We need our own palletizing robot arm, four axes, for the food and building-supply packers who buy our conveyors. They stack sacks and cartons all day in dusty indoor halls, and their people are wearing out. It should carry 100 kg, gripper included, at 2,450 mm from its turning axis, and keep the load level the whole way. Over a pallet 1.5 m out, the tool flange has to get down to 0.5 m and up to 2.1 m above the floor. Speeds and travels: the swing ±165° at 90°/s, the arm's two joints 80 and 90°/s, the flange ±360° at 200°/s. It must put a carton back within ±0.5 mm, and hold the load if the power fails.

It bolts to the customer's concrete floor inside a 1.35 m square. The whole thing, with whatever it stands on, stays under 1,650 kg, and riggers must be able to pick it up with fork tines 150 wide and 50 thick. Supply is 380 V three-phase, 18 kW of motors at most, from a separate cabinet that somebody else is designing. Customers' grippers fit ISO 9409-1-125-6-M10, and they need air and signals near the flange.

We'd build about 150 a year. It's a middle-priced machine: cost matters, but not more than it running for years. We're a heavy machine shop with a foundry down the road. We can't grind gear flanks, and at this volume I won't pay for hard tooling.

## Design

**Where the pallet puts the shoulder**

I start with geometry. The shoulder stands 275 mm ahead of the waist axis and 785 mm above the base's underside. The lower arm is 950 mm, the forearm 1,030 mm, and the flange hangs 250 mm beyond the wrist pivot, its face 222 mm below it. The lower arm leans from 40° back to 75° forward, and the forearm moves from 15° above level to 100° below.

With the base on the floor, the flange would rise to only 1,780 mm over a pallet 1.5 m out, and the brief asks for 2,100. On a 600 mm pedestal the range becomes 380 to 2,380 mm. A 750 mm pedestal would leave the low end at 530 mm, which misses 500. So the pedestal is 600.

**Keeping the motors off the elbow**

The obvious layout puts the forearm's motor and reducer at the elbow. Together they weigh about 80 kg, and at full lean they hang 0.918 m ahead of the shoulder: 80 × 9.81 × 0.918 = 720 N m on top of the load. I put both arm drives at the shoulder instead, facing each other across the turret. The left one turns the lower arm. The right one turns a 410 mm crank, and a link carries its motion to a 410 mm tail on the forearm.

A level load could come from a fifth motor at the wrist. Two more parallelograms do it without one. A rear link from the turret keeps a bell crank level at the elbow, and an upper rod from the bell crank keeps the wrist level. The price is more pivots to seal and preload.

**What each axis has to give**

*Lower arm.* Beyond the elbow I estimate 133 kg of machine plus 100 kg of payload: 233 × 9.81 × 0.918 = 2,100 N m. The arm and rear link add about 600, so 2,700 in all. A 5.5 kW servo with a 192.75:1 cycloidal reducer is rated at 4,900 N m, limited by the reducer, and peaks at 12,250. At 80°/s the motor turns at 2,570 rpm, where its power still gives 20.4 N m × 192.75 × 0.8 = 3,150 N m.

*Forearm.* Wrist and payload ask 140 × 9.81 × 1.03 = 1,415 N m, roughly 1,600 with forearm and rod. The same drive gives 2,800 at 90°/s, with the motor at 2,890 of its 3,000 rpm.

*Waist.* Only inertia counts here. I estimate 1,100 kg m² at full reach, so the 7,400 N m peak reaches 90°/s in about a quarter of a second.

*Flange.* A 100 kg carton of 600 × 400 mm has 4.3 kg m². The 1.5 kW servo with its 81:1 reducer is rated at 412 N m, which is ample: the carton alone reaches 200°/s in 4.3 × 3.49 / 412 = 0.04 s.

The 50 N m brakes on the shoulder motors hold 50 × 192.75 = 9,600 N m at the joint, over three times the static load.

Each hub hangs on its reducer's own bearings. Nine M20 screws on a 95 mm radius carry 12,250 / 0.095 / 9 = 14 kN each by friction, of about 30 available.

The crank's link works hardest when the elbow is driven onto its rear stop, at 155° between the arms: 12,250 / (0.41 × sin 155°) = 71 kN. Each eye has two 32008 taper bearings, so each sees 35 kN against a static rating of about 70. The link is bowed 97 mm, so it bends as well as pushes, to about 195 MPa. That rules out grey iron; ductile iron yields at 250 or more.

**A waist with a hole in it**

Ten cables and hoses must pass a joint that turns ±165°. A motor on the axis would block them. I use a hollow reducer with a sleeve of 84 mm bore through it, and stand the motor to one side, driving a centre gear by a pinion (36 and 110 teeth, module 2.5). Case-hardened, ground gears would be smaller, but we have no flank grinder. Both gears are therefore hobbed last, in bar bought already heat-treated to 300 HB. Their 0.16 mm of backlash is divided by the reducer behind them: 0.16 / 137.5 / 34.6 × 2,450 = 0.08 mm at the flange.

The harness is gripped in the base and on the turret, with 1.2 m between to twist, about 140° per metre. The wrist's lines then run through both arms, with a clamped loop at shoulder, elbow and wrist that only bends. Air and tool signals end at a bracket on the wrist.

**Castings, bar and plate**

At 150 a year, sand patterns pay and dies don't. The base and motor plates are grey iron. Turret, lower arm, cranks and links are ductile iron. The lower arm is a cored box with 12 mm walls, forked round the elbow. Forearm and wrist are aluminium A356, because their mass rides on both shoulder drives. The foundry must heat-treat them to T6: I estimate 125 MPa in the wrist's horn in a hard stop, and A356 yields at about 85 as cast and 165 in T6.

Pins, sleeves, caps and the tool flange are turned from bar. Covers and brackets are laser-cut. The pedestal is welded from plate and steel tube, and its top is milled and drilled after welding, so the base stands on flat pads. Its feet reach 600 mm from the centre.

Two fork pockets of 203 × 76 mm tube, 194 × 67 inside, screw to the turret. Even with the pedestal hanging below, each of their M16 screws sees only about 6 kN.

**When it runs past its travel**

Polyurethane buffers catch both hubs about 3° beyond their ranges, and two more limit the elbow. At the waist, a pin under the turret meets a sleeved post on the base at 171°. The hollow post bends at about 37 kN, before the pin does, and is cheap to replace. Whether it stops a full swing isn't shown: ½ × 1,100 × 1.57² = 1,360 J would bend it 37 mm, and the pin overlaps its top by only 19. Work that out before release, and lengthen both if the pin can slip over.

**Building and servicing it**

Pedestal, base and waist reducer go first, then the turret. The drive crank is hoisted in and screwed through its reducer's carrier from the motor side, and then the lower arm. Forearm, drive link and wrist follow. Rear link and rod come next, and the bell crank slides along the elbow shaft onto their pins. The harness is drawn in last before the covers, plugs fitted; every hole on its way passes the 38 mm plug. Motors come off from outside, but the brakes are in them, so the arm must be propped first. A prop can slip or be forgotten, so each cheek of the turret also carries an M20 lock screw for its hub. With the lower arm 46° forward and the forearm 45° below level, the screws face holes in the hubs' lugs. In work, a 32 mm spacer under the head keeps the tip clear of the hub; without the spacer, the screw goes 25 mm into the lug. At its radius of 235 mm, 2,700 N m push with 11.5 kN. Even at the tip, 30 mm out of the cheek, that bends the screw to about 720 MPa, and class 12.9 yields at 1,080. A sign on each shoulder motor must call for the screw before the motor comes off, and for the spacer before the drive is switched on again. A hub whose motor has failed must be hoisted to its screw's hole.

**Check against the brief**

- 100 kg payload: met on torque, by the estimates above; the castings, and the wrist reducer under an off-centre load, are to be tested.
- Reach 2,450 mm: met, with the controller's limit between the two arms set to 153°: 275 + 917.6 + 1,007.5 + 250 = 2,450. At 152° it would be 4 mm short; at 153°, 2° are left before the buffer.
- Flange height at 1.5 m: met, 380 to 2,380 mm.
- Speeds and travels: met; every motor stays below 3,000 rpm. The gripper's own hose must take ±360°.
- Level load: met by the two levelling linkages, their links as long as the arms, 950 and 1,030 mm.
- ±0.5 mm: to be tested. The waist gears use 0.08; the reducers' lost motion is unmeasured. One arc minute at the waist is 0.71 mm, so the makers' figures must be summed before release.
- Holding without power: met for the arm, by its brakes; the customer's gripper must keep its own grip.
- Floor space: met, 1,200 mm square.
- Bolting down: not shown; the pull on the twelve bonded M16 studs has to be worked out for the customer's concrete.
- Running for years: open until the lives of reducers, pivot bearings and waist gears are calculated for all-day stacking.
- Mass: 1,335 kg estimated, so met on paper, even if the castings add a tenth; weigh the first one.
- Fork tines: they fit; the balance on them, with the arm leaned back, is to be worked out before the first lift, then tested.
- 380 V and 18 kW: met, 3 × 5.5 + 1.5; at 2,890 rpm a large motor takes about 292 V.
- Tool flange: met, for grippers that centre in its 80 mm recess and for those that centre on its rim. The flange is 165 mm across, where the standard has 160, so its front 8 mm are turned down to 160, and the zero pointer ends 1 mm behind that step.
- Air and signals: met, by an 8 mm air coupling and a 12-pole socket 134 mm above the flange's face.
- Dust: seals and covers are in place, except in the forearm. It is open at its side windows, its tail and the harness's mouth, and a cast hole in its hub leads from there to the elbow bearings, which have only grease rings on that side. That hole must be plugged before release; then to be tested.
- Shop limits: met, with sand patterns, and gears hobbed last.
- Cost: not costed; castings, reducers and servos must be priced first.

The thin spots are these. A hub buffer takes about 470 J at half its height, against 450 J at full speed. On the lower arm, the leaning weight adds 2,700 × 0.0225 / 0.196 = 310 J over that travel, 760 in all; at the elbow's rear buffer it adds 2,700 × 0.0225 / 0.215 = 280, 730 in all. The crank's hub buffers have just 20 J in hand, on an estimate. So all six must be larger, in area and not in height, since a longer travel lets the weight add more; their size has to be worked out, and the hub's lug and the turret's stops may have to grow. The wrist bearings' preload falls to an estimated 4.6 kN when warm, against 4.3 kN of thrust. That is too close for an estimate: the preload, and the shims' thickness with it, must be recalculated before release. The twisting harness needs a life test.

**An arm that can still overrun**

The larger buffers and the signs on the shoulder motors aren't yet in the model that follows. At worst the lower arm's buffers are 760 − 470 = 290 J short and the elbow's rear one 730 − 470 = 260, so a safe stop past the travel is missed. Without the signs, a motor can come off with its hub unlocked, and the arm can drop. Buffers and signs must be in it before release.

design.py (build123d, millimetres) builds the pieces and their assembly, and ends with product, the parts list, where each made piece names the folder of its shop programs. Its other words: bodies: what moves as one, the first standing still; joins: how the copies of a body hold; joints: a tree, each at 0 in the pose drawn; loops: pins that close a linkage; couples: gears, screws, belts and cables; cables: drawn only; order: each copy with the way it comes from, and how far; show: about six seconds of the product at work; stands: false if it is held, hung or bolted down; mounted: what a wall, door or bench holds; yearly: how many are made in a year; spec: the ratings, loads, sizes and flows of such a product; drives: what moves each axis; tools: tool points with their payload; unit: two parts of one bought reducer or screw. Part 1 of 4:

FILE: design.py
"""Four-axis palletizing robot, 100 kg at 2,450 mm, with both arm drives at the shoulder, on its welded pedestal."""

from collections import namedtuple
from functools import cache
from math import asin, atan2, cos, degrees, hypot, pi, radians, sin, tan

from build123d import *


# ---------------------------------------------------------------- axes and pose
# Every link is drawn in its own plane: X along it (forward on level ones), Y up or back, Z along the pivots.
PEDESTAL_HIGH = 600
SHOULDER = (275, 785)  # ahead of the waist axis, above the base's underside
LOWER_ARM, FOREARM, TAIL = 950, 1030, 410
REAR_ARM, REAR_ANGLE = 305, 152.5  # bell crank's rear arm, and the anchor on the turret
FRONT_ARM, FRONT_ANGLE = 405, 35  # bell crank's front arm, and the horn on the wrist
WRIST_OUT, MOTOR_DOWN = 250, 88  # flange axis and motor seat, from the wrist pivot
LEAN, DROOP = 55.5, 57
WAIST_RANGE, LEAN_RANGE, DROOP_RANGE, FLANGE_RANGE = 165, (-40, 75), (-15, 100), 360

# ---------------------------------------------------------------- castings and fits
STOCK, DRAFT, LEAD_IN = 3, 1.5, 0.8
EDGE_BREAK, PLASMA_BREAK = 0.5, 1  # chamfers on cut edges that a hand meets; a plasma cut strays further
SLOT_PLAY, SLOT_RUN = 0.03, 1  # a dowel beside a pilot or a first dowel only clocks its piece, in a radial slot: the play across it, and the room to each side along it
SLIP, WAIST_SLIP = 0.04, 0.06  # H7/h7 pilots and spigots, and the waist's two largest: on the diameter, taken off the shaft
K6, G6, M7, P7 = 0.02, 0.02, 0.02, 0.04  # bearing seats: a k6 shaft is so much over size; a g6 shaft and the housings are so much under
PITCH = {3: 0.5, 4: 0.7, 5: 0.8, 6: 1, 8: 1.25, 10: 1.5, 12: 1.75, 16: 2, 20: 2.5}
TAP_DRILL = {3: 2.5, 4: 3.3, 5: 4.2, 6: 5, 8: 6.8, 10: 8.5, 12: 10.2, 16: 14, 20: 17.5}
CLEAR = {3: 3.4, 4: 4.5, 5: 5.5, 6: 6.6, 8: 9, 10: 11, 12: 13.5, 16: 17.5, 20: 22}
HEAD = {3: 5.5, 4: 7, 5: 8.5, 6: 10, 8: 13, 10: 16, 12: 18, 16: 24, 20: 30}
X, Y, Z = Vector(1, 0, 0), Vector(0, 1, 0), Vector(0, 0, 1)
ROUND = "round"

# A seat is a round cut from the point at, along way; core is the hole that is there before it; a fit has a lead-in.
Seat = namedtuple("Seat", "name at way d depth core fit", defaults=(0, False))
# A milled flat: the middle of the finished face, the way into it, and its sizes along X and across.
Pad = namedtuple("Pad", "name at way long wide")
# A drilled hole; tap is its thread, thread the tapped length, and sink the diameter of its countersink.
Drill = namedtuple("Drill", "at way d depth tap thread ream sink", defaults=(0, 0, False, 0))
# A dowel's slot: the middle of its mouth, the way into it, and the direction along it.
Slot = namedtuple("Slot", "at way along long wide depth")
# A broken edge: the outline of a cut face, or the mouth of a hole, on a plane whose normal points into the piece.
Rim = namedtuple("Rim", "name plane face hole size", defaults=(False, EDGE_BREAK))


def polar(r, angle, centre=(0, 0)):
    return centre[0] + r * cos(radians(angle)), centre[1] + r * sin(radians(angle))


def circle_of(d, count, start=0.0, centre=(0, 0)):
    return [polar(d / 2, start + 360 * k / count, centre) for k in range(count)]


def corners(x, y, centre=(0, 0)):
    return [(centre[0] + a * x, centre[1] + b * y) for a, b in ((1, 1), (-1, 1), (-1, -1), (1, -1))]


def tapped(at, way, size, length, spare=5):
    """A blind thread for a screw that goes in by length; the drill goes spare pitches deeper."""
    return Drill(Vector(at), way, TAP_DRILL[size], length + spare * PITCH[size], size, length + 2 * PITCH[size])


def dowel_hole(at, way, dowel, tight=0):
    """A reamed hole for half of a dowel ISO 2338 (diameter, length); one that the dowel is pressed into is tight by so much."""
    return Drill(Vector(at), way, dowel[0] - tight, dowel[1] / 2 + 0.5, ream=True)


def dowel_slot(pilot, out, way, dowel):
    """A slot for half of a dowel that stands so far out from a pilot's middle. It points at the pilot, so their distance is free."""
    return Slot(pilot + out, way, out.normalized(), dowel[0] + 2 * SLOT_RUN, dowel[0] + SLOT_PLAY, dowel[1] / 2 + 0.5)


def tapped_through(at, way, size, wall):
    return Drill(Vector(at), way, TAP_DRILL[size], wall + 4 * PITCH[size], size, wall + 2 * PITCH[size])


def outline(*rows):
    """A face, counter-clockwise. A row is a corner (x, y), a rounded one (x, y, r), or a circle that it wraps (x, y, r, ROUND)."""
    wraps = [row[2] if len(row) == 4 else 0 for row in rows]
    ways = []
    for a, b, ra, rb in zip(rows, rows[1:] + rows[:1], wraps, wraps[1:] + wraps[:1]):
        ways.append(atan2(b[1] - a[1], b[0] - a[0]) - asin((rb - ra) / hypot(b[0] - a[0], b[1] - a[1])))
    bends = []
    for row, wrap, come, go in zip(rows, wraps, ways[-1:] + ways[:-1], ways):
        centre, r, turn = Vector(row[:2]), wrap, (go - come) % (2 * pi)
        if not wrap:
            turn = (turn + pi) % (2 * pi) - pi
            r = (row[2] if len(row) == 3 else 0) * (1 if turn > 0 else -1)
            centre += Vector(-sin(come + turn / 2), cos(come + turn / 2)) * (r / cos(turn / 2))
        bends.append([centre + Vector(sin(a), -cos(a)) * r for a in (come, come + turn / 2, come + turn)])
    edges = []
    for bend, following in zip(bends, bends[1:] + bends[:1]):
        if (bend[0] - bend[2]).length > 1e-6:
            edges.append(Edge.make_three_point_arc(*bend))
        edges.append(Edge.make_line(bend[2], following[0]))
    return Face(Wire(edges))


def disc(r, at=(0, 0)):
    return Face(Wire.make_circle(r, Plane(origin=(*at, 0))))


def oblong(x, y, r=0, at=(0, 0)):
    return outline(*[(*p, r) for p in corners(x / 2, y / 2, at)])


def prism(face, z0, z1, plane=Plane.XY, edge=0):
    """The face from z0 to z1 along the plane's normal, without draft; edge rounds both ends."""
    with BuildPart() as p:
        extrude(plane.offset(z0) * face, amount=z1 - z0, dir=plane.z_dir)
        if edge:
            ends = p.edges().group_by(Axis(plane.origin, plane.z_dir))
            fillet(ends[0] + ends[-1], edge)
    return p.part


def boss(face, z0, z1, edge=0, taper=DRAFT, plane=Plane.XY):
    """The face at z0, drawn out to z1 along the plane's normal with draft; edge rounds that end."""
    way, root = plane.z_dir * (1 if z1 > z0 else -1), plane.offset(z0)
    with BuildPart() as p:
        extrude(root * face, amount=abs(z1 - z0), dir=way)
        draft([f for f in p.faces() if abs(f.normal_at().dot(way)) < 0.5], Plane(root.origin, z_dir=way), taper)
        if edge:
            fillet(p.edges().group_by(Axis(root.origin, way))[-1], edge)
    return p.part


def lean_in(high, taper=DRAFT):
    """How far a drafted wall leans in over that height."""
    return high * tan(radians(taper))


def slab(face, z0, z1, edge=0, parting=0, **more):
    """The face at the mould's parting, with draft to both sides."""
    return boss(face, parting, z0, edge, **more) + boss(face, parting, z1, edge, **more)


def creases(shape, least=25):
    """The edges at which two faces meet at an angle."""
    sides = {}
    for face in shape.faces():
        for edge in face.edges():
            sides.setdefault(edge, []).append(face.normal_at(edge @ 0.5))
    return ShapeList(edge for edge, n in sides.items() if len(n) == 2 and n[0].get_angle(n[1]) > least)


def blend(builder, r):
    """Rounds the inside corners that the last feature made."""
    new = set(builder.edges(Select.NEW))
    builder.part = builder.part.fillet(r, [e for e in creases(builder.part) if e in new])


def turned(rows, plane=Plane.XY):
    """A solid of revolution about the plane's normal, from rows (diameter, z)."""
    section = Face(Wire.make_polygon([(d / 2, 0, z) for d, z in rows]))
    return plane * Solid.revolve(section, 360, Axis.Z)


def tube(outer, inner, z0, z1):
    return turned([(inner, z0), (outer, z0), (outer, z1), (inner, z1)])


def seat_cuts(seats):
    """Each seat's cut; that of a fit starts with its lead-in."""
    cuts = []
    for s in seats:
        mouth = [(0, 0), (s.d + 2 * LEAD_IN, 0), (s.d, LEAD_IN)] if s.fit else [(0, 0), (s.d, 0)]
        cuts.append(turned(mouth + [(s.d, s.depth), (0, s.depth)], Plane(s.at, z_dir=s.way)))
    return cuts


def drill_size(hole):
    """A reamed hole is drilled under its size."""
    return hole.d - (0.2 if hole.d <= 13 else 0.5) if hole.ream else hole.d


def drill_cuts(holes):
    """Each hole with the drill's point; threads are plain, at the major diameter."""
    cuts = []
    for h in holes:
        mouth = [(0, -0.3), (h.tap, -0.3), (h.tap, h.thread), (h.d, h.thread)] if h.tap else [(0, -0.3), (h.d, -0.3)]
        if h.sink:
            mouth[1:2] = [(h.sink + 0.6, -0.3), (h.tap or h.d, (h.sink - (h.tap or h.d)) / 2)]
        floor = [(h.d, h.depth), (drill_size(h), h.depth)] if h.ream else [(h.d, h.depth)]
        cuts.append(turned([*mouth, *floor, (0, h.depth + 0.3 * drill_size(h))], Plane(h.at, z_dir=h.way)))
    return cuts


def slot_face(slot):
    ends = [(way * (slot.long - slot.wide) / 2, 0, slot.wide / 2, ROUND) for way in (1, -1)]
    return Plane(slot.at, x_dir=slot.along, z_dir=slot.way), outline(*ends)


def slot_mouth(slot):
    return Rim("dowel slot", *slot_face(slot), True)


def round_rim(name, at, way, r, hole=False):
    return Rim(name, Plane(at, z_dir=way), disc(r), hole)


def counterbore_rims(seats):
    return [round_rim(s.name, s.at, s.way, s.d / 2, True) for s in seats if s.name == "counterbore"]


def rim_cut(rim):
    """What the chamfer takes off."""
    wider, deep = Face(rim.face.outer_wire().offset_2d(rim.size)), 2 * rim.size
    if rim.hole:
        return boss(wider, 0, deep, taper=45, plane=rim.plane)
    return prism(Face(wider.outer_wire().offset_2d(rim.size)), 0, deep, rim.plane) - boss(wider, deep, 0, taper=45, plane=rim.plane)


def machined(casting, seats, holes=(), slots=(), rims=()):
    with BuildPart() as p:
        add(casting)
        for cut in seat_cuts(seats):
            add(cut, mode=Mode.SUBTRACT)
        slotted = [prism(face, 0, slot.depth, plane) + rim_cut(slot_mouth(slot)) for slot in slots for plane, face in [slot_face(slot)]]
        if cuts := [*drill_cuts(holes), *slotted, *map(rim_cut, rims)]:
            add(cuts, mode=Mode.SUBTRACT)
    return p.part


def faced(name, at, way, d, core=0):
    """The stock taken off a boss whose finished face is at that point."""
    return Seat(name, Vector(at) - way * STOCK, way, d, STOCK, core)


UPRIGHT = Plane(origin=(0, 0, 0), x_dir=X, z_dir=Y)  # in a link's plane: a plan view (X, -Z), raised along Y
PLAN = Plane.XZ  # the same view as (X, Z), drawn out along -Y
REAR, FRONT = polar(REAR_ARM, REAR_ANGLE), polar(FRONT_ARM, FRONT_ANGLE)

# ---------------------------------------------------------------- pivots
SMALL, LARGE = (40, 68, 19), (50, 80, 20)  # tapered roller bearings ISO 355 32008 and 32010: bore, outside, width
SEAL_BORE, SEAL_WIDE, SEAL_ROOM, SEAL_PRESS = 80, 8, 11, 0.3  # lip seals ISO 6194 55 x 80 x 8 and 60 x 80 x 8
# Cups are pressed in; cones and link pins are slip fits that a nut or screw clamps, so that every pivot goes together and comes apart by hand.
SHIM, SHIM_BLANK, GREASE_RING = 1.3, 1.52, 0.3  # a shim is ground to the gap that its trunnion leaves without it
WRIST_PRELOAD = 0.1  # each wrist shim is ground so much thinner: the screws spring the fork open, and it presses the cones into their cups with 5.8 kN cold and 4.6 kN warm
SMALL_COLLAR, LARGE_COLLAR = 55, 60
SMALL_CORE, LARGE_CORE = 60, 71  # the cast shoulder between two cups
EYE_R, EYE_WIDE, EYE_GAP, EYE_SHOULDER = 53, 86, 4, 10
STUB, STUB_CORE = 20, 33  # the end of a link pin that sits in its boss
FORK_IN, FORK_OUT, FORK_CORE, FORK_SCREWS, FORK_RECESS = 47, 73, 48, 70, 76
REAR_LINK_Z, ROD_Z = -238, -175  # the middle planes of the two levelling links
EYE_REACH = EYE_WIDE / 2 + EYE_GAP
PIN_SEAT = EYE_GAP + SEAL_ROOM  # along a link pin, from its boss: first cone, locknut, head of the axial screw
PIN_NUT = PIN_SEAT + 2 * SMALL[2] + EYE_SHOULDER
PIN_HEAD, PIN_SCREW, HORN_SCREW = 61, 100, 110  # the horn's screw is longer, for its thread in aluminium
FORK_SEAT = EYE_WIDE / 2 - SEAL_ROOM  # the cones' backs in the drive link, from its middle


def pin_seats(at, z, way):
    """A boss that takes a link pin; way points into it."""
    return [faced("pin boss", (*at, z), way, 2 * EYE_R + 14, STUB_CORE - 3), Seat("pin seat", Vector(*at, z), way, SMALL[0], STUB + 1, STUB_CORE - 3, True)]


def pin_thread(at, z, way, screw=PIN_SCREW):
    return tapped(Vector(*at, z) + way * (STUB + 1), way, 12, screw - PIN_HEAD - STUB - 1, 3.6)


def pin_core(at, z, way):
    """The cast start of a pin seat."""
    return turned([(0, -STOCK), (STUB_CORE, -STOCK), (STUB_CORE - 3, STUB - 1), (0, STUB - 1)], Plane((*at, z), z_dir=way))


def bearing_seats(at, half, behind=0.0):
    """Both sides of an eye for two 32010 bearings, their seals, and what lies behind the cups."""
    seats = []
    for way in (Z, -Z):
        face = Vector(*at) - way * half
        seats += [faced("eye", face, way, 104, LARGE_CORE), Seat("bearing seat", face, way, LARGE[1] - P7, SEAL_ROOM + LARGE[2] + behind, LARGE_CORE, True)]
    return seats


def fork_seats(at, sunk=0):
    """Both cheeks of a fork for the drive link, bored in line; the right one may be sunk round the sleeve."""
    recess = [Seat("recess", Vector(*at, FORK_OUT), -Z, FORK_RECESS, sunk, FORK_CORE)] if sunk else []
    return [*[faced("fork cheek", Vector(*at) - way * FORK_OUT, way, 100, FORK_CORE) for way in (Z, -Z)], *recess,
            *[Seat("fork bore", Vector(*at) - way * out, way, SMALL_COLLAR, out - FORK_IN + 2, FORK_CORE, True) for way, out in ((Z, FORK_OUT), (-Z, FORK_OUT - sunk))]]


def fork_holes(at):
    return [tapped((*p, -FORK_OUT), Z, 5, 12) for p in circle_of(FORK_SCREWS, 6, 0, at)]


# ---------------------------------------------------------------- base
FOOT_HALF, FOOT_CORNER, FOOT_UNDER, FOOT_TOP, BOLT_SEAT = 370, 501, 8, 36, 44
CORNER_PAD, SIDE_PAD = (180, 360), (55, 140, 338)  # the pads under the foot, which leave two notches in each edge: from and to; width, length and place
BASE_BOLTS = corners(318, 235) + corners(235, 318)
BASE_TOP, BASE_BORE, BASE_CORE, BASE_SCREWS = 253, 376, 368, 420
BASE_SKIN = [(0, FOOT_UNDER), (650, FOOT_UNDER), (648, FOOT_TOP - 1), (618, 50), (614, 78), (474, 212), (472, BASE_TOP + STOCK), (0, BASE_TOP + STOCK)]
BASE_ROOM = [(0, -STOCK), (580, -STOCK), (580, 68), (456, 190), (BASE_CORE, 198), (BASE_CORE, BASE_TOP + STOCK), (0, BASE_TOP + STOCK)]
BOX_END, BOX_HALF, BOX_TOP, BOX_WALL = 525, 153, 205, 16
BATTERY_END, BATTERY_HALF, BATTERY_TOP = 372, 130, 166
PRINT = 50  # how far both boxes run on in the pattern
BOX_MID, BATTERY_MID = (BOX_TOP + FOOT_UNDER) / 2, (BATTERY_TOP + FOOT_UNDER) / 2
BOX_SCREWS = corners(138, 87) + [(0, 89), (0, -89)]
BATTERY_SCREWS = corners(116, 67)
BASE_DOWEL, BASE_DOWELS = (12, 30), corners(280, 280)[::2]  # they place the base on its pedestal, and are driven out from above
DRAIN_Z, DRAIN_SLOPE, DRAIN_ANGLES = 217.5, 15, (157.5, 202.5)  # the waist's grease drains: where they meet the reducer's case, how they rise from there, and round the neck
PILOT_ORING, PILOT_GROOVE = 375, (380.7, 207, 4)  # an O-ring in the base's bore seals the reducer's pilot under the drains: its bore; its groove's floor, start and width
ZERO_PIN, WAIST_ZERO_R, ARM_ZERO_R, ARM_ZERO_ANGLE = 8, 245, 215, 85  # J1, J2 and J3 stand at zero when a gauge pin passes through their reamed holes
STOP_R = 285  # the waist's stop pin and its post, from the axis; they meet at 171 degrees
POST_SPIGOT, PIN_SPIGOT = (46, 45), (34, 50)  # diameter and length
POST_BLOCK, POST_UNDER = 90, 144  # the beam under the box's roof that holds the post
HARNESS_HIGH, HARNESS_SCREWS = 105, [(y, 172) for y in (-32, 32, 0)]  # on that beam's rear face; the last one earths the base
HARNESS_FACE = STOP_R + POST_BLOCK / 2


@cache
def base_form():
    """The base's outside, and the core that hollows it and forms the ends of both boxes."""
    with BuildPart() as skin:
        side = [(FOOT_CORNER, -45, 85), (FOOT_HALF, 0, 900)]
        foot = outline(*[(*polar(reach, angle + 90 * k), r) for k in range(4) for reach, angle, r in side])
        add(boss(foot, FOOT_UNDER, FOOT_TOP, 6))
        near, far = CORNER_PAD
        corner = outline((far, near, 10), (*polar(FOOT_CORNER - 3, 45), 83), (near, far, 10), (near, 275, 10), (275, near, 10))
        with PolarLocations(0, 4):
            add(boss(corner, FOOT_UNDER, -STOCK, taper=5))
            add(boss(oblong(*SIDE_PAD[:2], 10, (SIDE_PAD[2], 0)), FOOT_UNDER, -STOCK, taper=5))
            add(boss(outline((346, 195, 15), (346, 346, 78), (195, 346, 15), (195, 195, 15)), FOOT_TOP - 8, BOLT_SEAT + 2, 3, 8))
        cone = turned(BASE_SKIN)
        add(cone.fillet(20, [e for e in cone.edges().filter_by(GeomType.CIRCLE) if 45 < e.center().Z < 215]))
        blend(skin, 8)
        box = outline((150, -BOX_HALF), (BOX_END + PRINT, -BOX_HALF), (BOX_END + PRINT, BOX_HALF), (440, BOX_HALF, 20), (370, 115, 20), (150, 115))
        add(boss(box, FOOT_UNDER, BOX_TOP, 7))
        blend(skin, 8)
        add(boss(outline((40, -318, 90), (318, -192, 90), (318, 150, 90), (120, 290, 90)), FOOT_TOP - 8, BOX_TOP - 4, taper=20))  # fairing from box to cone
        add(boss(oblong(2 * BATTERY_HALF, BATTERY_END + PRINT - 150, 0, (0, (BATTERY_END + PRINT + 150) / 2)), FOOT_UNDER, BATTERY_TOP, 6))
        blend(skin, 8)
        add(boss(oblong(76, 96, 10, (375, 0)), BOX_TOP - 5, 240, 5, 4))  # block behind the post
        blend(skin, 5)
        add(boss(disc(30, (STOP_R, 0)), BOX_TOP - 5, BOX_TOP + STOCK))
        add(boss(oblong(60, 44, 8, (-252, 0)), 120, 243, 4))  # zero mark
        blend(skin, 5)
    with BuildPart() as core:
        add(turned(BASE_ROOM))
        fillet([e for e in core.edges().filter_by(GeomType.CIRCLE) if e.center().Z > 0 and e.radius > BASE_BORE / 2], 10)
        inside = outline((150, -BOX_HALF + 22), (BOX_END, -BOX_HALF + 22), (BOX_END, BOX_HALF - 22), (445, BOX_HALF - 22), (375, 95), (150, 95))
        add(prism(inside, FOOT_UNDER + BOX_WALL, BOX_TOP - BOX_WALL))
        add(prism(oblong(POST_BLOCK, 200, 6, (STOP_R, 0)), POST_UNDER, BOX_TOP - 5), mode=Mode.SUBTRACT)
        add(prism(oblong(2 * BATTERY_HALF - 44, 222, 0, (0, BATTERY_END - 111)), FOOT_UNDER + BOX_WALL + 2, BATTERY_TOP - BOX_WALL - 2))
        add(prism(oblong(PRINT + 10, 400, 0, (BOX_END + PRINT / 2 + 5, 0)), 0, 260))
        add(prism(oblong(300, PRINT + 10, 0, (0, BATTERY_END + PRINT / 2 + 5)), 0, 260))
    return skin.part, core.part


def base_seats():
    return [faced("reducer face", (0, 0, BASE_TOP), -Z, 478, BASE_CORE), Seat("reducer pilot", Vector(0, 0, BASE_TOP), -Z, BASE_BORE, 49, BASE_CORE, True),
            *[Seat("bolt seat", Vector(*p, BOLT_SEAT + 2), -Z, 42, 2) for p in BASE_BOLTS],
            faced("post boss", (STOP_R, 0, BOX_TOP), -Z, 64), Seat("post seat", Vector(STOP_R, 0, BOX_TOP), -Z, POST_SPIGOT[0], POST_SPIGOT[1] + 1, 0, True)]


def base_drains():
    """The mouths of the waist's drains in the neck, and the way into each."""
    way = -X.rotate(Axis.Y, -DRAIN_SLOPE)
    mouth = Vector(BASE_BORE / 2, 0, DRAIN_Z) - way * 52
    return [(mouth.rotate(Axis.Z, a), way.rotate(Axis.Z, a)) for a in DRAIN_ANGLES]


def plug_hole(at, way, depth):
    """A grease way, tapped for its plug."""
    return Drill(Vector(at), way, TAP_DRILL[10], depth, 10, 15)


def base_slot():
    first, second = map(Vector, BASE_DOWELS)  # the first dowel places the base, and the second clocks it
    return dowel_slot(first, second - first, Z, BASE_DOWEL)


def base_holes():
    return [*[Drill(Vector(*p, BOLT_SEAT + 2), -Z, 10, BOLT_SEAT + 4) for p in BASE_DOWELS], dowel_hole(BASE_DOWELS[0], Z, BASE_DOWEL),
            *[plug_hole(*drain, 54) for drain in base_drains()], Drill(Vector(-WAIST_ZERO_R, 0, 243), -Z, ZERO_PIN, 16, ream=True),
            *[Drill(Vector(*p, BOLT_SEAT), -Z, CLEAR[20], BOLT_SEAT + 4) for p in BASE_BOLTS],
            *[tapped((*p, BASE_TOP), -Z, 12, 28) for p in circle_of(BASE_SCREWS, 16, 11.25)],
            *[tapped((BOX_END, y, BOX_MID + z), -X, 6, 11) for y, z in BOX_SCREWS],
            *[tapped((x, BATTERY_END, BATTERY_MID + z), -Y, 6, 11) for x, z in BATTERY_SCREWS],
            *[tapped((HARNESS_FACE, y, z), -X, 6, 10) for y, z in HARNESS_SCREWS],
            tapped_through((STOP_R, 0, BOX_TOP - POST_SPIGOT[1] - 1), -Z, 12, BOX_TOP - POST_SPIGOT[1] - 1 - POST_UNDER)]


def make_base():
    skin, core = base_form()
    floor, start, wide = PILOT_GROOVE
    with BuildPart() as p:
        add(machined(skin - core, base_seats(), base_holes(), [base_slot()]))
        add(tube(floor, BASE_CORE, start, start + wide), mode=Mode.SUBTRACT)
        split(bisect_by=Plane.XY)  # the pads are milled flat
    return p.part


# ---------------------------------------------------------------- turret
CHEEK_R, CHEEK_BACK = 200, 36  # at the mould's parting, which is the middle plane
CHEEK_IN, CHEEK_OUT, PANEL = 153, 250, 178
DRUM_R, DRUM_UNDER, DRUM_MID, DRUM_TOP, HOUSING_R, HOUSING_TOP = 235, 320, 345, 370, 180, 402
CARRIER_TOP, GEAR_ROOM, GEAR_CEILING, SLEEVE_TOP = 324, 290, 378.5, 387
MODULE, PINION_TEETH, GEAR_TEETH, PINION_ANGLE = 2.5, 36, 110, 109
PINION_AT = polar(MODULE * (PINION_TEETH + GEAR_TEETH) / 2, PINION_ANGLE)  # X, Z
WAIST_MOTOR_Y = 512
STEADY, STEADY_DOWN = (55, 100, 21), 111  # ball bearing 6211 next to the pinion's teeth, and its depth under the motor; its outer ring floats in an H7 bore
PINION_ROOM = [(0, 338), (102, 338), (102, 374), (94, 378), (94, 401), (106, 413), (106, WAIST_MOTOR_Y + 8), (0, WAIST_MOTOR_Y + 8)]
TURRET_SCREWS, TURRET_SINK = [polar(160, a) for a in (*range(-35, 36, 14), *range(166, 237, 14))], 8
TURRET_DOWEL, TURRET_DOWEL_AT = (12, 30), polar(160, 280)
WAIST_CARRIER, SLEEVE_BORE, SLEEVE_SEAL = 350, 84, 100.2
GRIP_SCREWS, WAIST_PLUGS = circle_of(98, 4, 45), [polar(120, a) for a in (200, 270)]  # the harness grip, and fill and vent of the gear room
PLATE_D, PLATE_SCREWS, REDUCER_SEAT, REDUCER_PILOT, PILOT_LONG = 340, 300, 206, 272, 18
POCKET_Z, POCKET_LONG, POCKET_LOW, POCKET_TOP, PAD_LOW, PAD_TOP = 240, 300, 328, 462, 322, 396
POCKET_SCREWS = [(x, 350) for x in (-112, 0, 112)]
PAD_RELIEF, PAD_RELIEF_AT = (68, 40, 14), (58, 360)  # thins the corner of drum, cheek and pad
ANCHOR = (SHOULDER[0] + REAR[0], SHOULDER[1] + REAR[1])
ANCHOR_Z = REAR_LINK_Z + EYE_REACH
OVAL, OVAL_AT = (105, 60, 29), (205, 448)
APRON_TOP, APRON_WINDOW = 640, [(-100, 490, 30), (100, 490, 30), (100, 580, 25), (0, 618, 30), (-100, 580, 25)]
BIG_PILOT, BIG_SCREWS, SMALL_PILOT, SMALL_SCREWS = 114.3, 200, 110, 145  # servo flanges of frames 180 and 130
LUG_R, LUG_HALF, LUG_END, ARM_LUG, CRANK_LUG = 196, 30, 258, -4, ARM_ZERO_ANGLE - 180  # the lugs that carry the hubs' buffers, and take the lock screws beyond them
# For service, a screw in each cheek locks its hub at that angle of the lug; in work a spacer (outside, bore, length) under its head keeps it out of the hub's way.
LOCK_R, LOCK_ANGLE, LOCK_OUT, LOCK_SCREW, LOCK_SPACER = 235, 40, CHEEK_IN + 30, (20, 60), (32, 22, 32)
LOCK_AT = polar(LOCK_R, LOCK_ANGLE, SHOULDER)
# A buffer takes 470 J at half its height; J2 and J3 carry 450 J at full speed and load, rotor included.
BUFFER, BUFFER_PLATE, BUFFER_SCREWS = (60, 32, 45), 3, [(-16, 0), (16, 0)]  # a polyurethane block's length, width and height, and the steel plate that it is bonded to
BUFFER_HIGH = BUFFER_PLATE + BUFFER[2]
OVERRUN, STOP_IN = 3, 118  # a buffer lands so many degrees past a range's end, on a stop that stands in from the cheek
# For each cheek, the angles of its hub's lug at the upper and at the lower stop.
HUB_STOPS = {side: (zero - low + OVERRUN, zero - high - OVERRUN) for side, zero, (low, high) in ((-1, 90 + ARM_LUG, LEAN_RANGE), (1, 180 + CRANK_LUG, DROOP_RANGE))}


def hub_stop(angle, way):
    """A buttress whose face is square to the buffer of a lug at that angle; way is the sense in which the lug comes."""
    face = LUG_HALF + BUFFER_HIGH
    rows = [(154, face, 3), (226, face, 3), (226, face + 14, 8), (112, 156, 8), (99, 142, 4), (134, 114, 100)]
    return outline(*[(x, way * y, r) for x, y, r in rows][::way]).rotate(Axis.Z, angle).translate(SHOULDER)


def cheek(side):
    """One cheek with its half of the apron, on the +Z side; side picks its stops."""
    rim = outline((CHEEK_BACK, 331), (216, 331, 64), (446, 442, 89), (*SHOULDER, CHEEK_R, ROUND), (88, 616, 20), (CHEEK_BACK, 604, 20))
    slope = outline((300, -1), (1000, -1), (1000, CHEEK_OUT), (610, CHEEK_OUT, 300), (300, 196))
    between = outline((0, 300), (150, 300), (150, 358), (213, 358, 40), (421, 460, 65), (436, APRON_TOP, 8), (454, APRON_TOP, 8), (484, APRON_TOP - 30), (600, APRON_TOP - 30), (600, 1100), (0, 1100))
    recess = (outline((74, 402, 15), (345, 402, 45), (412, 650, 10), (74, 650, 10)) - disc(CHEEK_R + 1, SHOULDER)).face()
    with BuildPart() as p:
        add(boss(rim, 0, CHEEK_OUT + 5))
        add(prism(slope, 0, 520, Plane.YZ), mode=Mode.INTERSECT)
        fillet([e for e in creases(p.part) if e.bounding_box().min.Z > CHEEK_IN and e.bounding_box().max.Y > 340], 11)
        add(prism(between, -1, CHEEK_IN), mode=Mode.SUBTRACT)
        add(boss(recess.fillet_2d(12, [v for v in recess.vertices() if abs(hypot(v.X - SHOULDER[0], v.Y - SHOULDER[1]) - CHEEK_R - 1) < 0.01]), CHEEK_OUT + 1, PANEL, 6, 3), mode=Mode.SUBTRACT)
        add(boss(oblong(*OVAL, OVAL_AT), PANEL, CHEEK_IN, taper=3), mode=Mode.SUBTRACT)
        add(boss(disc(PLATE_D / 2 + 3.5, SHOULDER), CHEEK_OUT + 1, REDUCER_SEAT + STOCK, 2), mode=Mode.SUBTRACT)
        add(boss(disc(REDUCER_PILOT / 2 - STOCK, SHOULDER), REDUCER_SEAT + STOCK, REDUCER_SEAT - PILOT_LONG), mode=Mode.SUBTRACT)
        add(boss(oblong(330, 14, 5, (265, 514)), CHEEK_IN, 139, 3, 4) + boss(oblong(14, 180, 5, (340, 518)), CHEEK_IN, 140, 3, 4))  # ribs
        blend(p, 5)
        for angle, way in zip(HUB_STOPS[side], (1, -1)):
            add(slab(hub_stop(angle, way), STOP_IN, CHEEK_IN + 30, 2, CHEEK_IN))
        add(boss(hub_lug(LOCK_ANGLE).translate(SHOULDER), CHEEK_IN, LOCK_OUT))  # boss of the lock screw
    return p.part


@cache
def turret_form():
    """The turret's outside, and the hollows that cores form in it."""
    px, pz = PINION_AT
    with BuildPart() as skin:
        add([cheek(1), cheek(-1).mirror(Plane.XY)])
        add(slab(disc(DRUM_R), DRUM_UNDER, DRUM_TOP, 5, DRUM_MID, plane=UPRIGHT))
        blend(skin, 6)
        add(boss(disc(HOUSING_R), DRUM_TOP - 10, HOUSING_TOP, 5, plane=UPRIGHT))
        blend(skin, 4)
        for way in (1, -1):  # pads for the fork pockets
            add(boss(oblong(POCKET_LONG - 4, PAD_TOP - PAD_LOW, 6, (-2, (PAD_TOP + PAD_LOW) / 2)), way * (CHEEK_IN + 5), way * (POCKET_Z + STOCK)))
            add(boss(oblong(*PAD_RELIEF, PAD_RELIEF_AT), way * (CHEEK_OUT + 1), way * PANEL, 6, 3), mode=Mode.SUBTRACT)
        add(prism(disc(72, (px, -pz)), DRUM_MID, WAIST_MOTOR_Y - 20, UPRIGHT))
        add(slab(oblong(202, 36, 4, (px + 6, WAIST_MOTOR_Y - 14)), pz - 93, pz + 93, 3, pz, taper=1.2))  # motor pad
        blend(skin, 6)
        add(slab(disc(31, (STOP_R, 0)), DRUM_UNDER - STOCK, 412, 2, 365, plane=UPRIGHT))  # boss of the stop pin
        add(slab(oblong(70, 46, 4, (STOP_R - 35, DRUM_UNDER + 23)), -26, 26))  # its web
        add(boss(outline((*ANCHOR, 46, ROUND), (105, 740, 6), (205, 945, 6)), -CHEEK_IN, ANCHOR_Z + 5, 4) - prism(disc(CHEEK_R - 15, SHOULDER), -300, 0))
        blend(skin, 6)
        add(slab(disc(EYE_R + 1, ANCHOR), ANCHOR_Z - STOCK, ANCHOR_Z + 58, 2, -CHEEK_IN))
        blend(skin, 4)
        add(boss(oblong(56, 70, 6, polar(ARM_ZERO_R - 10, ARM_ZERO_ANGLE, SHOULDER)), CHEEK_IN, 192, 3))  # zero mark
        blend(skin, 6)
        add([boss(oblong(30, 16, 4, (CHEEK_BACK + 8, y)), -CHEEK_IN, -205, 2) for y in (527, 563)])  # lugs for a cable clamp
        blend(skin, 4)
        add(pin_core(ANCHOR, ANCHOR_Z, Z), mode=Mode.SUBTRACT)
    hollows = [boss(disc(GEAR_ROOM / 2 + 1.5), DRUM_UNDER, GEAR_CEILING - STOCK, 3, plane=UPRIGHT), boss(disc(SLEEVE_BORE / 2 + 1), DRUM_TOP, HOUSING_TOP, plane=UPRIGHT),
               turned(PINION_ROOM, Plane((px, 0, pz), z_dir=Y)), boss(outline(*APRON_WINDOW), -410, -470, plane=Plane.ZY)]
    for way in (1, -1):
        hollows += [boss(outline((385, 478, 8), (416, 492, 8), (432, 610, 8), (412, 606, 8)), way * CHEEK_IN, way * 195, 3),  # relief behind the front rib
                    boss(disc(REDUCER_PILOT / 2 + 5, SHOULDER), way * CHEEK_IN, way * (REDUCER_SEAT - PILOT_LONG), 2)]
    return skin.part, hollows


@cache
def turret_casting():
    skin, hollows = turret_form()
    return skin - hollows


def steady_seat():
    return Seat("bearing seat", Vector(PINION_AT[0], PINION_ROOM[4][1] + 7, PINION_AT[1]), -Y, STEADY[1], 34, PINION_ROOM[4][0])


def turret_seats():
    motor = Vector(PINION_AT[0], WAIST_MOTOR_Y, PINION_AT[1])
    seats = [Seat("carrier pilot", Y * DRUM_UNDER, Y, WAIST_CARRIER, CARRIER_TOP - DRUM_UNDER, GEAR_ROOM, True),
             faced("spacer face", Y * GEAR_CEILING, Y, 130, SLEEVE_BORE), Seat("seal seat", Y * GEAR_CEILING, Y, SLEEVE_SEAL, SLEEVE_TOP + 1 - GEAR_CEILING, SLEEVE_BORE, True),
             faced("stop boss", (STOP_R, DRUM_UNDER, 0), Y, 64), Seat("stop seat", Vector(STOP_R, DRUM_UNDER), Y, PIN_SPIGOT[0], PIN_SPIGOT[1] + 1, 0, True),
             Seat("motor pilot", motor, -Y, BIG_PILOT, 6, PINION_ROOM[5][0], True),
             *[Seat("screw seat", Vector(x, HOUSING_TOP, z), -Y, HEAD[16] + 2, TURRET_SINK) for x, z in TURRET_SCREWS], *pin_seats(ANCHOR, ANCHOR_Z, Z)]
    for way in (Z, -Z):
        face = Vector(*SHOULDER) - way * REDUCER_SEAT
        seats += [faced("reducer face", face, way, PLATE_D - 6, REDUCER_PILOT - 2 * STOCK),
                  Seat("reducer pilot", face, way, REDUCER_PILOT, PILOT_LONG + 1, REDUCER_PILOT - 2 * STOCK, True)]
    return seats


def turret_holes():
    holes = [*[Drill(Vector(x, HOUSING_TOP - TURRET_SINK, z), -Y, CLEAR[16], HOUSING_TOP - TURRET_SINK - CARRIER_TOP + 1) for x, z in TURRET_SCREWS],
             *[tapped_through((x, WAIST_MOTOR_Y, z), -Y, 12, 32) for x, z in circle_of(BIG_SCREWS, 4, 45, PINION_AT)],
             *[tapped((x, HOUSING_TOP, z), -Y, 5, 6) for x, z in GRIP_SCREWS],
             *[tapped_through((x, HOUSING_TOP, z), -Y, 10, HOUSING_TOP - GEAR_CEILING + STOCK) for x, z in WAIST_PLUGS],
             tapped((STOP_R, DRUM_UNDER + PIN_SPIGOT[1] + 1, 0), Y, 12, 21), pin_thread(ANCHOR, ANCHOR_Z, Z),
             Drill(Vector(WAIST_ZERO_R, DRUM_UNDER), Y, ZERO_PIN, 58, ream=True), Drill(Vector(*polar(ARM_ZERO_R, ARM_ZERO_ANGLE, SHOULDER), 192), -Z, ZERO_PIN, 194 - CHEEK_IN, ream=True)]
    for way in (Z, -Z):
        holes += [tapped(Vector(*p) - way * REDUCER_SEAT, way, 12, 22) for p in circle_of(PLATE_SCREWS, 16, 11.25, SHOULDER)]
        holes += [tapped(Vector(*p) - way * POCKET_Z, way, 16, 23) for p in POCKET_SCREWS]
        holes += [tapped_through(Vector(*LOCK_AT) - way * LOCK_OUT, way, LOCK_SCREW[0], LOCK_OUT - CHEEK_IN)]
    return holes


def turret_slot():
    return dowel_slot(Y * CARRIER_TOP, Vector(TURRET_DOWEL_AT[0], 0, TURRET_DOWEL_AT[1]), Y, TURRET_DOWEL)


def turret_rims():
    return [round_rim("pin boss", (*ANCHOR, ANCHOR_Z), Z, EYE_R + 1 - lean_in(-ANCHOR_Z - CHEEK_IN))]


def turret_flats():
    """On the right, the pocket's plate also bears on the pinion's housing."""
    return [Pad("motor pad", Vector(PINION_AT[0], WAIST_MOTOR_Y, PINION_AT[1]), -Y, 192, 192),
            *[Pad("pocket pad", Y * (top + PAD_LOW) / 2 - way * POCKET_Z, way, POCKET_LONG + 16, top - PAD_LOW + 10) for way, top in ((Z, PAD_TOP), (-Z, POCKET_TOP))]]


def make_turret():
    with BuildPart() as p:
        add(machined(turret_casting(), [*turret_seats(), steady_seat()], turret_holes(), [turret_slot()], turret_rims()))
        for _, at, way, long, wide in turret_flats():
            add(prism(oblong(long, wide, 8), 0, STOCK + 10, Plane(at, x_dir=X, z_dir=-way)), mode=Mode.SUBTRACT)
    return p.part


# ---------------------------------------------------------------- lower arm and drive crank
HUB_R, HUB_BACK, HUB_IN, HUB_MID, HUB_OUT, HUB_SEAT = 166, 108, 115, 133, 149, 145
LUG_SIDE = HUB_OUT - 1
# Each hub hangs on its own reducer's main bearings, on a pilot, a dowel and nine screws
OUTPUT_D, OUTPUT_SCREWS, OUTPUT_DOWEL, OUTPUT_DOWEL_AT = 236, [polar(95, a + 120 * k) for k in range(3) for a in (-20, 0, 20)], (16, 32), polar(99, 155)
DOWEL_PRESS = 0.02  # the dowel is pressed into the carrier on the bench, and slides into the hub's slot
HUB_DRAIN_R, HUB_DRAIN_Z = 92, 130  # the reducer's grease leaves behind a planet gear, through the hub's back
ARM_HALF, ARM_SLOT, ARM_WALL = 110, 80, 12
ARM_SIDE = [(0, -22, 136, ROUND), (470, -155, 1500), (LOWER_ARM, 2, 78, ROUND), (500, 64, 3000), (135, 44, 40)]
ARM_ROOM = [(0, -22, 136 - ARM_WALL, ROUND), (440, -142, 1000), (556, -126, 30), (666, -54, 20), (682, -4, 20), (728, 20, 10), (676, 58, 15), (500, 51, 3000), (128, 31, 52)]
ROOT_SIDE, ROOT_D, ROOT_HOLE = 60, 350, 110  # the arm's root steps in to make room for the crank's neck
# The elbow's front and rear buffer: the angle between the arms at which it lands, and where on the forearm's underside.
ELBOW_STOPS = ((27, (325, -10.3)), (155, (-215, -8)))
LEDGE = 44  # the width of their seats in the fork's root
ELBOW = (LOWER_ARM, 0)
ELBOW_LEFT, ELBOW_RIGHT, ELBOW_FLOOR = -135, 244, 116  # faces for the elbow shaft, the cap and the trunnion
SHAFT_BOSS, CAP_BOSS, BOSS_ROOT = 72, 67, ARM_SLOT + 5  # the elbow's bosses: their radii, and where they start in the ears
SHAFT_SCREWS, TRUNNION_SCREWS, ELBOW_CAP_SCREWS, ELBOW_ROOM = 122, 76, 111, 96
# The wrist's lines pass each wall in a screwed frame that grips them; its hole lets the 38 mm power plug through
GROMMET_HOLE, GROMMET_FLANGE, GROMMET_PAD, GROMMET_HIGH, GROMMET_SCREWS = (48, 40, 18), (76, 48, 8), (80, 52, 10), 8, [(-32, 0), (32, 0)]
CABLE_ENTRY = 190  # direction of the opening in the arm's root
ENTRY = Plane(polar(141, CABLE_ENTRY), x_dir=Z, z_dir=polar(1, CABLE_ENTRY))
FORK_EXIT = Plane((690, -43, -20), x_dir=Z, z_dir=polar(1, -12))  # in the fork's root
COVER_HOLE, COVERS_AT, COVER_SCREWS = (74, 50, 12), ((370, -45), (580, -40)), corners(46, 33)  # hand holes for the harness
ARM_ZERO = polar(ARM_ZERO_R, ARM_ZERO_ANGLE - 90)


def sunk_panel(face, z):
    """The shallow field for an axis's sign, in the side wall at z."""
    out = 1 if z > 0 else -1
    return boss(face, z + out, z - 3 * out, taper=30)


def hub_lug(angle):
    return outline((140, -LUG_HALF), (LUG_END, -LUG_HALF, 3), (LUG_END, LUG_HALF, 3), (140, LUG_HALF)).rotate(Axis.Z, angle)


def hub_buffers(angle, side):
    """Where the two buffers stand on the drafted flanks of a hub's lug."""
    half = LUG_HALF - (HUB_MID - HUB_IN) * tan(radians(DRAFT))
    return [Rot(0, 0, angle) * Plane((LUG_R, way * half, side * HUB_MID), x_dir=X, z_dir=(Y * way).rotate(Axis.X, way * side * DRAFT)).location for way in (1, -1)]


def elbow_buffers():
    """Where the two buffers stand in the fork's root; each meets the forearm squarely."""
    return [Pos(*ELBOW) * Rot(0, 0, angle - 180) * Plane((x, y - BUFFER_HIGH), x_dir=Z, z_dir=Y).location for angle, (x, y) in ELBOW_STOPS]


def threads_at(places, points, size, length):
    """The threads for the screws of what stands at those places."""
    return [tapped((place * Pos(*p)).position, -Plane(place).z_dir, size, length) for place in places for p in points]


def fork_slot():
    """The room between the fork's ears; its root has a ledge for each buffer and a flat for the grommet."""
    front, rear = [[(place * Pos(0, y, z)).position for y, z in ((LEDGE / 2, 60), (LEDGE / 2, 0), (-LEDGE / 2, 0), (-LEDGE / 2, 60))] for place in elbow_buffers()]
    flat = [FORK_EXIT.from_local_coords((0, way * (GROMMET_PAD[1] / 2 + 3))) for way in (1, -1)]
    root = [*front[:3], *flat, Vector(738, 2), *rear[1:]]
    return outline((1060, -170), (1060, 120), *[(p.X, p.Y, 4) for p in root[::-1]])


def root_step(wall=0):
    """What the step takes from the arm's right side; with a wall, from the room inside it."""
    step = turned([(0, ROOT_SIDE - wall), (ROOT_D + 1.5 * wall, ROOT_SIDE - wall), (ROOT_D + 38 + 2 * wall, 125), (0, 125)])
    return step.fillet(8 + wall, step.edges().filter_by(GeomType.CIRCLE).sort_by(Axis.Z)[:1])


@cache
def lower_arm_form():
    plan = outline((-200, -ARM_HALF), (335, -ARM_HALF, 400), (650, -ARM_HALF - 9, 60), (690, -ARM_HALF, 60), (1100, -ARM_HALF), (1100, ARM_HALF), (-200, ARM_HALF))
    with BuildPart() as skin:
        add(slab(outline(*ARM_SIDE), -125, 125))
        add(prism(plan, -200, 200, PLAN), mode=Mode.INTERSECT)
        add(root_step(), mode=Mode.SUBTRACT)
        fillet(creases(skin.part), 11)
        add(boss(disc(HUB_R), -HUB_BACK, -HUB_OUT, 3))
        blend(skin, 5)
        add(slab(hub_lug(ARM_LUG), -LUG_SIDE, -HUB_BACK + 4, parting=-HUB_IN))
        add(boss(disc(SHAFT_BOSS, ELBOW), -BOSS_ROOT, ELBOW_LEFT - STOCK, 2))
        blend(skin, 8)
        add(boss(disc(CAP_BOSS, ELBOW), BOSS_ROOT, ELBOW_RIGHT + STOCK))
        blend(skin, 8)
        for z, high in ((-ARM_HALF + 5, -132), (ARM_HALF - 5, 172)):  # ribs up to both bosses
            ramp = outline((735, z), (930, z), (930, high), (815 if z > 0 else 830, high, 40)) if z > 0 else outline((760, z), (815, high, 40), (930, high), (930, z))
            rib = boss(oblong(240, 62, 28, (850, 0)), z, high + (5 if z > 0 else -5), taper=4) & prism(ramp, -50, 50, PLAN)
            add(rib)
        add(prism(oblong(*GROMMET_PAD), -16, 0, ENTRY))
        add(boss(oblong(22, 24, 5, (850, -96)), ARM_SLOT, ARM_HALF - 6, 3))  # sighting lug on the right ear
        add(boss(oblong(40, 52, 6, ARM_ZERO), ARM_HALF - 5, ARM_HALF + 2, taper=5))  # zero mark
        add([sunk_panel(oblong(40, 128, 12, (262, -23)), ARM_HALF), *[sunk_panel(oblong(130, 36, 12).rotate(Axis.Z, 9).translate((780, -62)), z) for z in (ARM_HALF, -ARM_HALF)]], mode=Mode.SUBTRACT)
    with BuildPart() as core:
        add(prism(outline(*ARM_ROOM), -ARM_HALF + ARM_WALL, ARM_HALF - ARM_WALL))
        add(root_step(ARM_WALL), mode=Mode.SUBTRACT)
        fillet(creases(core.part), 8)
        add(prism(disc(ROOT_HOLE / 2), 0, ROOT_SIDE))
        add([prism(oblong(*GROMMET_HOLE), -35, 5, wall) for wall in (ENTRY, FORK_EXIT)])
        add([prism(oblong(*COVER_HOLE, at), 0, ARM_HALF) for at in COVERS_AT])
        add(prism(fork_slot(), -ARM_SLOT, ARM_SLOT))
        add(prism(disc(LARGE_COLLAR / 2 - STOCK, ELBOW), ELBOW_LEFT - STOCK, ELBOW_FLOOR + 10))
        add(prism(disc(ELBOW_ROOM / 2, ELBOW), ELBOW_FLOOR + STOCK, ELBOW_RIGHT + STOCK))
        rib_room = outline((640, 86), (775, 86, 60), (840, 132, 60), (930, 132), (930, 162), (822, 162, 40), (748, 104, 60), (640, 104))
        add(prism(rib_room, -18, 18, PLAN, 5))  # hollows the right rib
    return skin.part, core.part


def output_seat(way):
    return Seat("carrier pilot", -way * HUB_OUT, way, OUTPUT_D, HUB_OUT - HUB_SEAT, 0, True)


def hub_drain(way):
    """The mouth of a hub's drain, and the way into it."""
    return -X * HUB_R - way * HUB_DRAIN_Z, X


def output_holes(way, wall):
    face = -way * HUB_SEAT
    return [*[tapped_through(face + Vector(*p), way, 20, wall) for p in OUTPUT_SCREWS],
            plug_hole(*hub_drain(way), HUB_R - HUB_DRAIN_R + 2), Drill(face - X * HUB_DRAIN_R, way, 6, HUB_SEAT - HUB_DRAIN_Z)]


def output_slot(way):
    x, y = OUTPUT_DOWEL_AT
    return dowel_slot(-way * HUB_SEAT, Vector(x, y * way.Z), way, OUTPUT_DOWEL)


def lower_arm_seats():
    core = LARGE_COLLAR - 2 * STOCK
    return [output_seat(Z), faced("shaft face", (*ELBOW, ELBOW_LEFT), Z, 148, core), Seat("elbow bore", Vector(*ELBOW, ELBOW_LEFT), Z, LARGE_COLLAR, -ELBOW_LEFT - ARM_SLOT + 2, core, True),
            faced("cap face", (*ELBOW, ELBOW_RIGHT), -Z, 134, ELBOW_ROOM), faced("trunnion face", (*ELBOW, ELBOW_FLOOR), -Z, ELBOW_ROOM - 2, core),
            Seat("elbow bore", Vector(*ELBOW, ELBOW_FLOOR), -Z, LARGE_COLLAR, ELBOW_FLOOR - ARM_SLOT + 2, core, True)]

def lower_arm_holes():
    return [*output_holes(Z, HUB_SEAT - ARM_HALF + ARM_WALL), *[tapped((*p, ELBOW_LEFT), Z, 8, 15) for p in circle_of(SHAFT_SCREWS, 6, 0, ELBOW)],
            *[tapped((*p, ELBOW_FLOOR), -Z, 6, 12) for p in circle_of(TRUNNION_SCREWS, 4, 45, ELBOW)],
            *[tapped((*p, ELBOW_RIGHT), -Z, 6, 12) for p in circle_of(ELBOW_CAP_SCREWS, 4, 45, ELBOW)],
            *[tapped_through((x + a, y + b, ARM_HALF), -Z, 5, ARM_WALL) for x, y in COVERS_AT for a, b in COVER_SCREWS],
            *threads_at(hub_buffers(ARM_LUG, -1) + elbow_buffers(), BUFFER_SCREWS, 6, 9), *threads_at([ENTRY.location, FORK_EXIT.location], GROMMET_SCREWS, 5, 12),
            Drill(Vector(*ARM_ZERO, ARM_HALF + 2), -Z, ZERO_PIN, ARM_WALL + 4, ream=True),
            Drill(Vector(*polar(LOCK_R, ARM_LUG), -LUG_SIDE), Z, CLEAR[LOCK_SCREW[0]], 28)]


def lower_arm_rims():
    return [round_rim("shaft boss", (*ELBOW, ELBOW_LEFT), Z, SHAFT_BOSS - lean_in(-ELBOW_LEFT - BOSS_ROOT)), round_rim("cap boss", (*ELBOW, ELBOW_RIGHT), -Z, CAP_BOSS - lean_in(ELBOW_RIGHT - BOSS_ROOT))]


def make_lower_arm():
    skin, core = lower_arm_form()
    return machined(skin - core, lower_arm_seats(), lower_arm_holes(), [output_slot(Z)], lower_arm_rims())


LEVER_ROOT, FORK_ROOT, NECK_SIDE = 178, 208, ROOT_SIDE + 4  # the neck lies on the hub's inner face, inside the arm's step
CRANK_SIDE = [(45, -80, 30), (125, -80, 30), (197, -22, 60), (TAIL, 0, 60, ROUND), (270, 76, 150), (165, 112, 50), (45, 85, 30)]
NECK_POCKET = [(68, -52, 15), (115, -52, 15), (150, -20, 15), (150, 78, 20), (68, 60, 15)]


@cache
def drive_crank_form():
    """The crank's outside, and the core of its fork."""
    side = FORK_OUT + STOCK
    plan = outline((0, -side), (500, -side), (500, side), (266, side, 50), (202, HUB_IN), (0, HUB_IN))
    with BuildPart() as skin:
        add(boss(outline(*CRANK_SIDE), HUB_IN, -90))
        add(prism(plan, -200, 200, PLAN), mode=Mode.INTERSECT)
        add(boss(outline((0, -120), (300, -120), (300, -46), (LEVER_ROOT, -10, 18), (LEVER_ROOT, 140), (0, 140)), -90, NECK_SIDE, 12), mode=Mode.SUBTRACT)  # room for the arm's root
        fillet([e for e in creases(skin.part) if e.bounding_box().max.Z < NECK_SIDE + 1], 5)
        add(boss(outline(*NECK_POCKET), NECK_SIDE, HUB_IN, 6, 3), mode=Mode.SUBTRACT)
        add(boss(disc(HUB_R), HUB_IN, HUB_OUT, 3))
        add(boss(hub_lug(CRANK_LUG), HUB_IN, LUG_SIDE))
    web = prism(oblong(160, 16, 0, (255, 40)), -100, 100)
    slot = prism(outline((FORK_ROOT, -FORK_IN, 15), (500, -FORK_IN), (500, FORK_IN), (FORK_ROOT, FORK_IN, 15)), -200, 200, PLAN) - web
    return skin.part, slot + prism(disc(FORK_CORE / 2, (TAIL, 0)), -side, side)


def drive_crank_seats():
    return [output_seat(-Z), *fork_seats((TAIL, 0))]


def drive_crank_holes():
    return [*output_holes(-Z, HUB_SEAT - HUB_IN), *fork_holes((TAIL, 0)), *threads_at(hub_buffers(CRANK_LUG, 1), BUFFER_SCREWS, 6, 9),
            Drill(Vector(*polar(ARM_ZERO_R, CRANK_LUG), LUG_SIDE), -Z, ZERO_PIN, HUB_OUT - HUB_IN, ream=True),
            Drill(Vector(*polar(LOCK_R, CRANK_LUG), LUG_SIDE), -Z, CLEAR[LOCK_SCREW[0]], HUB_OUT - HUB_IN)]


def make_drive_crank():
    skin, core = drive_crank_form()
    return machined(skin - core, drive_crank_seats(), drive_crank_holes(), [output_slot(-Z)])


# ---------------------------------------------------------------- forearm
FORE_HUB, FORE_HALF, FORE_WALL = 74, 50, 8
FORE_SIDE = [(-TAIL, 0, 60, ROUND), (-310, -8, 80), (-100, -8, 40), (0, 0, 66, ROUND), (100, -8, 40), (380, -11, 3000), (FOREARM, 0, 56, ROUND), (520, 113, 3000), (-165, 208, 330)]
FORE_ROOM = [(-285, 3, 10), (380, -1, 3000), (965, -41, 12), (965, 52, 12), (520, 103, 3000), (-162, 197, 320), (-285, 122, 10)]
WINDOW, WINDOW_AT, WINDOW_TILT = (115, 50, 24), (503, 50), -5
HATCH_HOLE, HATCH_AT, HATCH_SCREWS = (44, 22, 10), (55, 104), corners(30, 15)
CABLE_EXIT = (905, 75)
EXIT = Plane(CABLE_EXIT, x_dir=Z, z_dir=Y)
MOUTH_END, MOUTH_HALF, HUB_WAIST = -175, 38, 46  # the harness comes in by a mouth behind the hub, which is waisted there
STOP_PAD, STOP_RIB, STOP_RIB_TOPS = (44, 9), 16, (48, 84)  # over each buffer a pad (length, top) and a rib tie the underside to both side walls
WRIST_PIVOT = (FOREARM, 0)


def stop_rib(x, top):
    (long, pad), half = STOP_PAD, STOP_RIB / 2
    side = [(long / 2 + 24, -6), (long / 2, pad, 10), (half + 2, pad, 8), (half - 1, top, 5)]
    return prism(outline(*[(x + a, *rest) for a, *rest in side], *[(x - a, *rest) for a, *rest in side[::-1]]), -FORE_HUB, FORE_HUB)


@cache
def forearm_form():
    half = [(-480, FORK_OUT + STOCK), (-315, FORK_OUT + STOCK, 60), (-255, FORE_HUB - 4, 60), (150, FORE_HUB - 4, 90), (240, FORE_HALF, 90), (1100, FORE_HALF)]
    plan = outline(*[(x, -z, *r) for x, z, *r in half], *half[::-1])
    with BuildPart() as skin:
        add(slab(outline(*FORE_SIDE), -85, 85))
        add(prism(plan, -250, 250, PLAN), mode=Mode.INTERSECT)
        fillet(creases(skin.part), 8)
        panel = outline((345, 62, 56, ROUND), (930, 13, 38, ROUND))
        for way in (1, -1):
            add(boss(panel, way * (FORE_HALF + 1), way * (FORE_HALF - 4), 4, 35), mode=Mode.SUBTRACT)
            add(boss(disc(50), way * 60, way * (FORE_HUB + STOCK)))
            blend(skin, 3)
            add(boss(disc(47, WRIST_PIVOT), way * 40, way * (FORE_HALF + STOCK)))
        add(prism(oblong(*GROMMET_PAD), -14, 0, EXIT))
        add(boss(oblong(42, 42, 5, (952, 2)), -40, -FORE_HALF - 1, taper=5))  # zero mark
        add(sunk_panel(oblong(36, 72, 10, (122, 100)), FORE_HUB - 4), mode=Mode.SUBTRACT)
    inside = [(-300, FORE_HUB - 4 - FORE_WALL), (147, FORE_HUB - 4 - FORE_WALL, 82), (237, FORE_HALF - 4 - FORE_WALL + 1, 98), (1000, FORE_HALF - 4 - FORE_WALL + 1)]
    with BuildPart() as core:
        add(prism(outline(*FORE_ROOM), -70, 70))
        add(prism(outline(*[(x, -z, *r) for x, z, *r in inside], *inside[::-1]), -250, 250, PLAN), mode=Mode.INTERSECT)
        fillet(creases(core.part), 4)
        add(prism(disc(58), -80, 80), mode=Mode.SUBTRACT)
        add(prism(outline((0, -8), (75, 8), (75, 60), (0, 30)), -30, 30))  # ties the hub's core to the beam's
        add([stop_rib(x, top) for (_, (x, _)), top in zip(ELBOW_STOPS, STOP_RIB_TOPS)], mode=Mode.SUBTRACT)
        mouth = prism(outline((MOUTH_END, -MOUTH_HALF, 12), (-5, -MOUTH_HALF), (-5, MOUTH_HALF), (MOUTH_END, MOUTH_HALF, 12)), -80, 80, PLAN)
        add(mouth + prism(oblong(80, 40, 0, (30, -HUB_WAIST - 20)), -MOUTH_HALF, MOUTH_HALF) - prism(outline((0, 0, HUB_WAIST, ROUND), (80, -HUB_WAIST - 4), (80, HUB_WAIST)), -80, 80))
        add(prism(oblong(*WINDOW).rotate(Axis.Z, WINDOW_TILT).translate(WINDOW_AT), -FORE_HALF, FORE_HALF))
        add(prism(oblong(*HATCH_HOLE, HATCH_AT), 50, FORE_HUB - 4))
        add(prism(outline((-480, -80), (-325, -80), (-325, 40, 30), (-370, 125), (-480, 125)), -FORK_IN, FORK_IN))
        add(prism(oblong(70, 44, 15, (-305, 45)), -25, 25))
        add(prism(oblong(*GROMMET_HOLE), -35, 5, EXIT))
        for at, d, z in (((0, 0), LARGE_CORE, FORE_HUB), (WRIST_PIVOT, LARGE_CORE, FORE_HALF), ((-TAIL, 0), FORK_CORE, FORK_OUT)):
            add(prism(disc(d / 2, at), -z - STOCK, z + STOCK))
    return skin.part, core.part


def forearm_seats():
    return [*bearing_seats((0, 0), FORE_HUB, GREASE_RING), *bearing_seats(WRIST_PIVOT, FORE_HALF), *fork_seats((-TAIL, 0), 5)]


def forearm_holes():
    return [*fork_holes((-TAIL, 0)), *[tapped_through((HATCH_AT[0] + x, HATCH_AT[1] + y, FORE_HUB - 4), -Z, 5, FORE_WALL) for x, y in HATCH_SCREWS],
            *threads_at([EXIT.location], GROMMET_SCREWS, 5, 12), tapped((952, 2, -FORE_HALF - 1), Z, 8, 4)]


def make_forearm():
    skin, core = forearm_form()
    return machined(skin - core, forearm_seats(), forearm_holes())


# ---------------------------------------------------------------- bell crank
BELL_IN, BELL_OUT, BELL_PARTING, BELL_CAP_SCREWS = -152, -304, -236, 93
BELL_REAR_Z, BELL_FRONT_Z, BELL_BOSS = REAR_LINK_Z - EYE_REACH, ROD_Z - EYE_REACH, 60
BELL_SEAT, BELL_NUT = BELL_IN - SEAL_ROOM, -282  # the backs of its two cones
JOGGLE = (-120, -218, -54)  # the rear arm steps outward between these, by so much
BELL_SIDE = [(0, 0, 46, ROUND), (95, 52, 200), (*FRONT, 45, ROUND), (20, 132, 520), (*REAR, 45, ROUND), (-105, 82, 90)]
BELL_POCKETS = [[(172, 116, 4), (292, 198, 4), (266, 238, 4), (160, 181, 4)], [(14, 62, 4), (58, 42, 4), (150, 102, 4), (140, 171, 4), (14, 139, 4)],
                [(-50, 48, 4), (-8, 62, 4), (-8, 137, 4), (-112, 141, 4), (-108, 94, 4)]]
JOGGLE_POCKET = [(-126, 97, 4), (-130, 143, 4), (-205, 158, 4), (-205, 104, 4)]
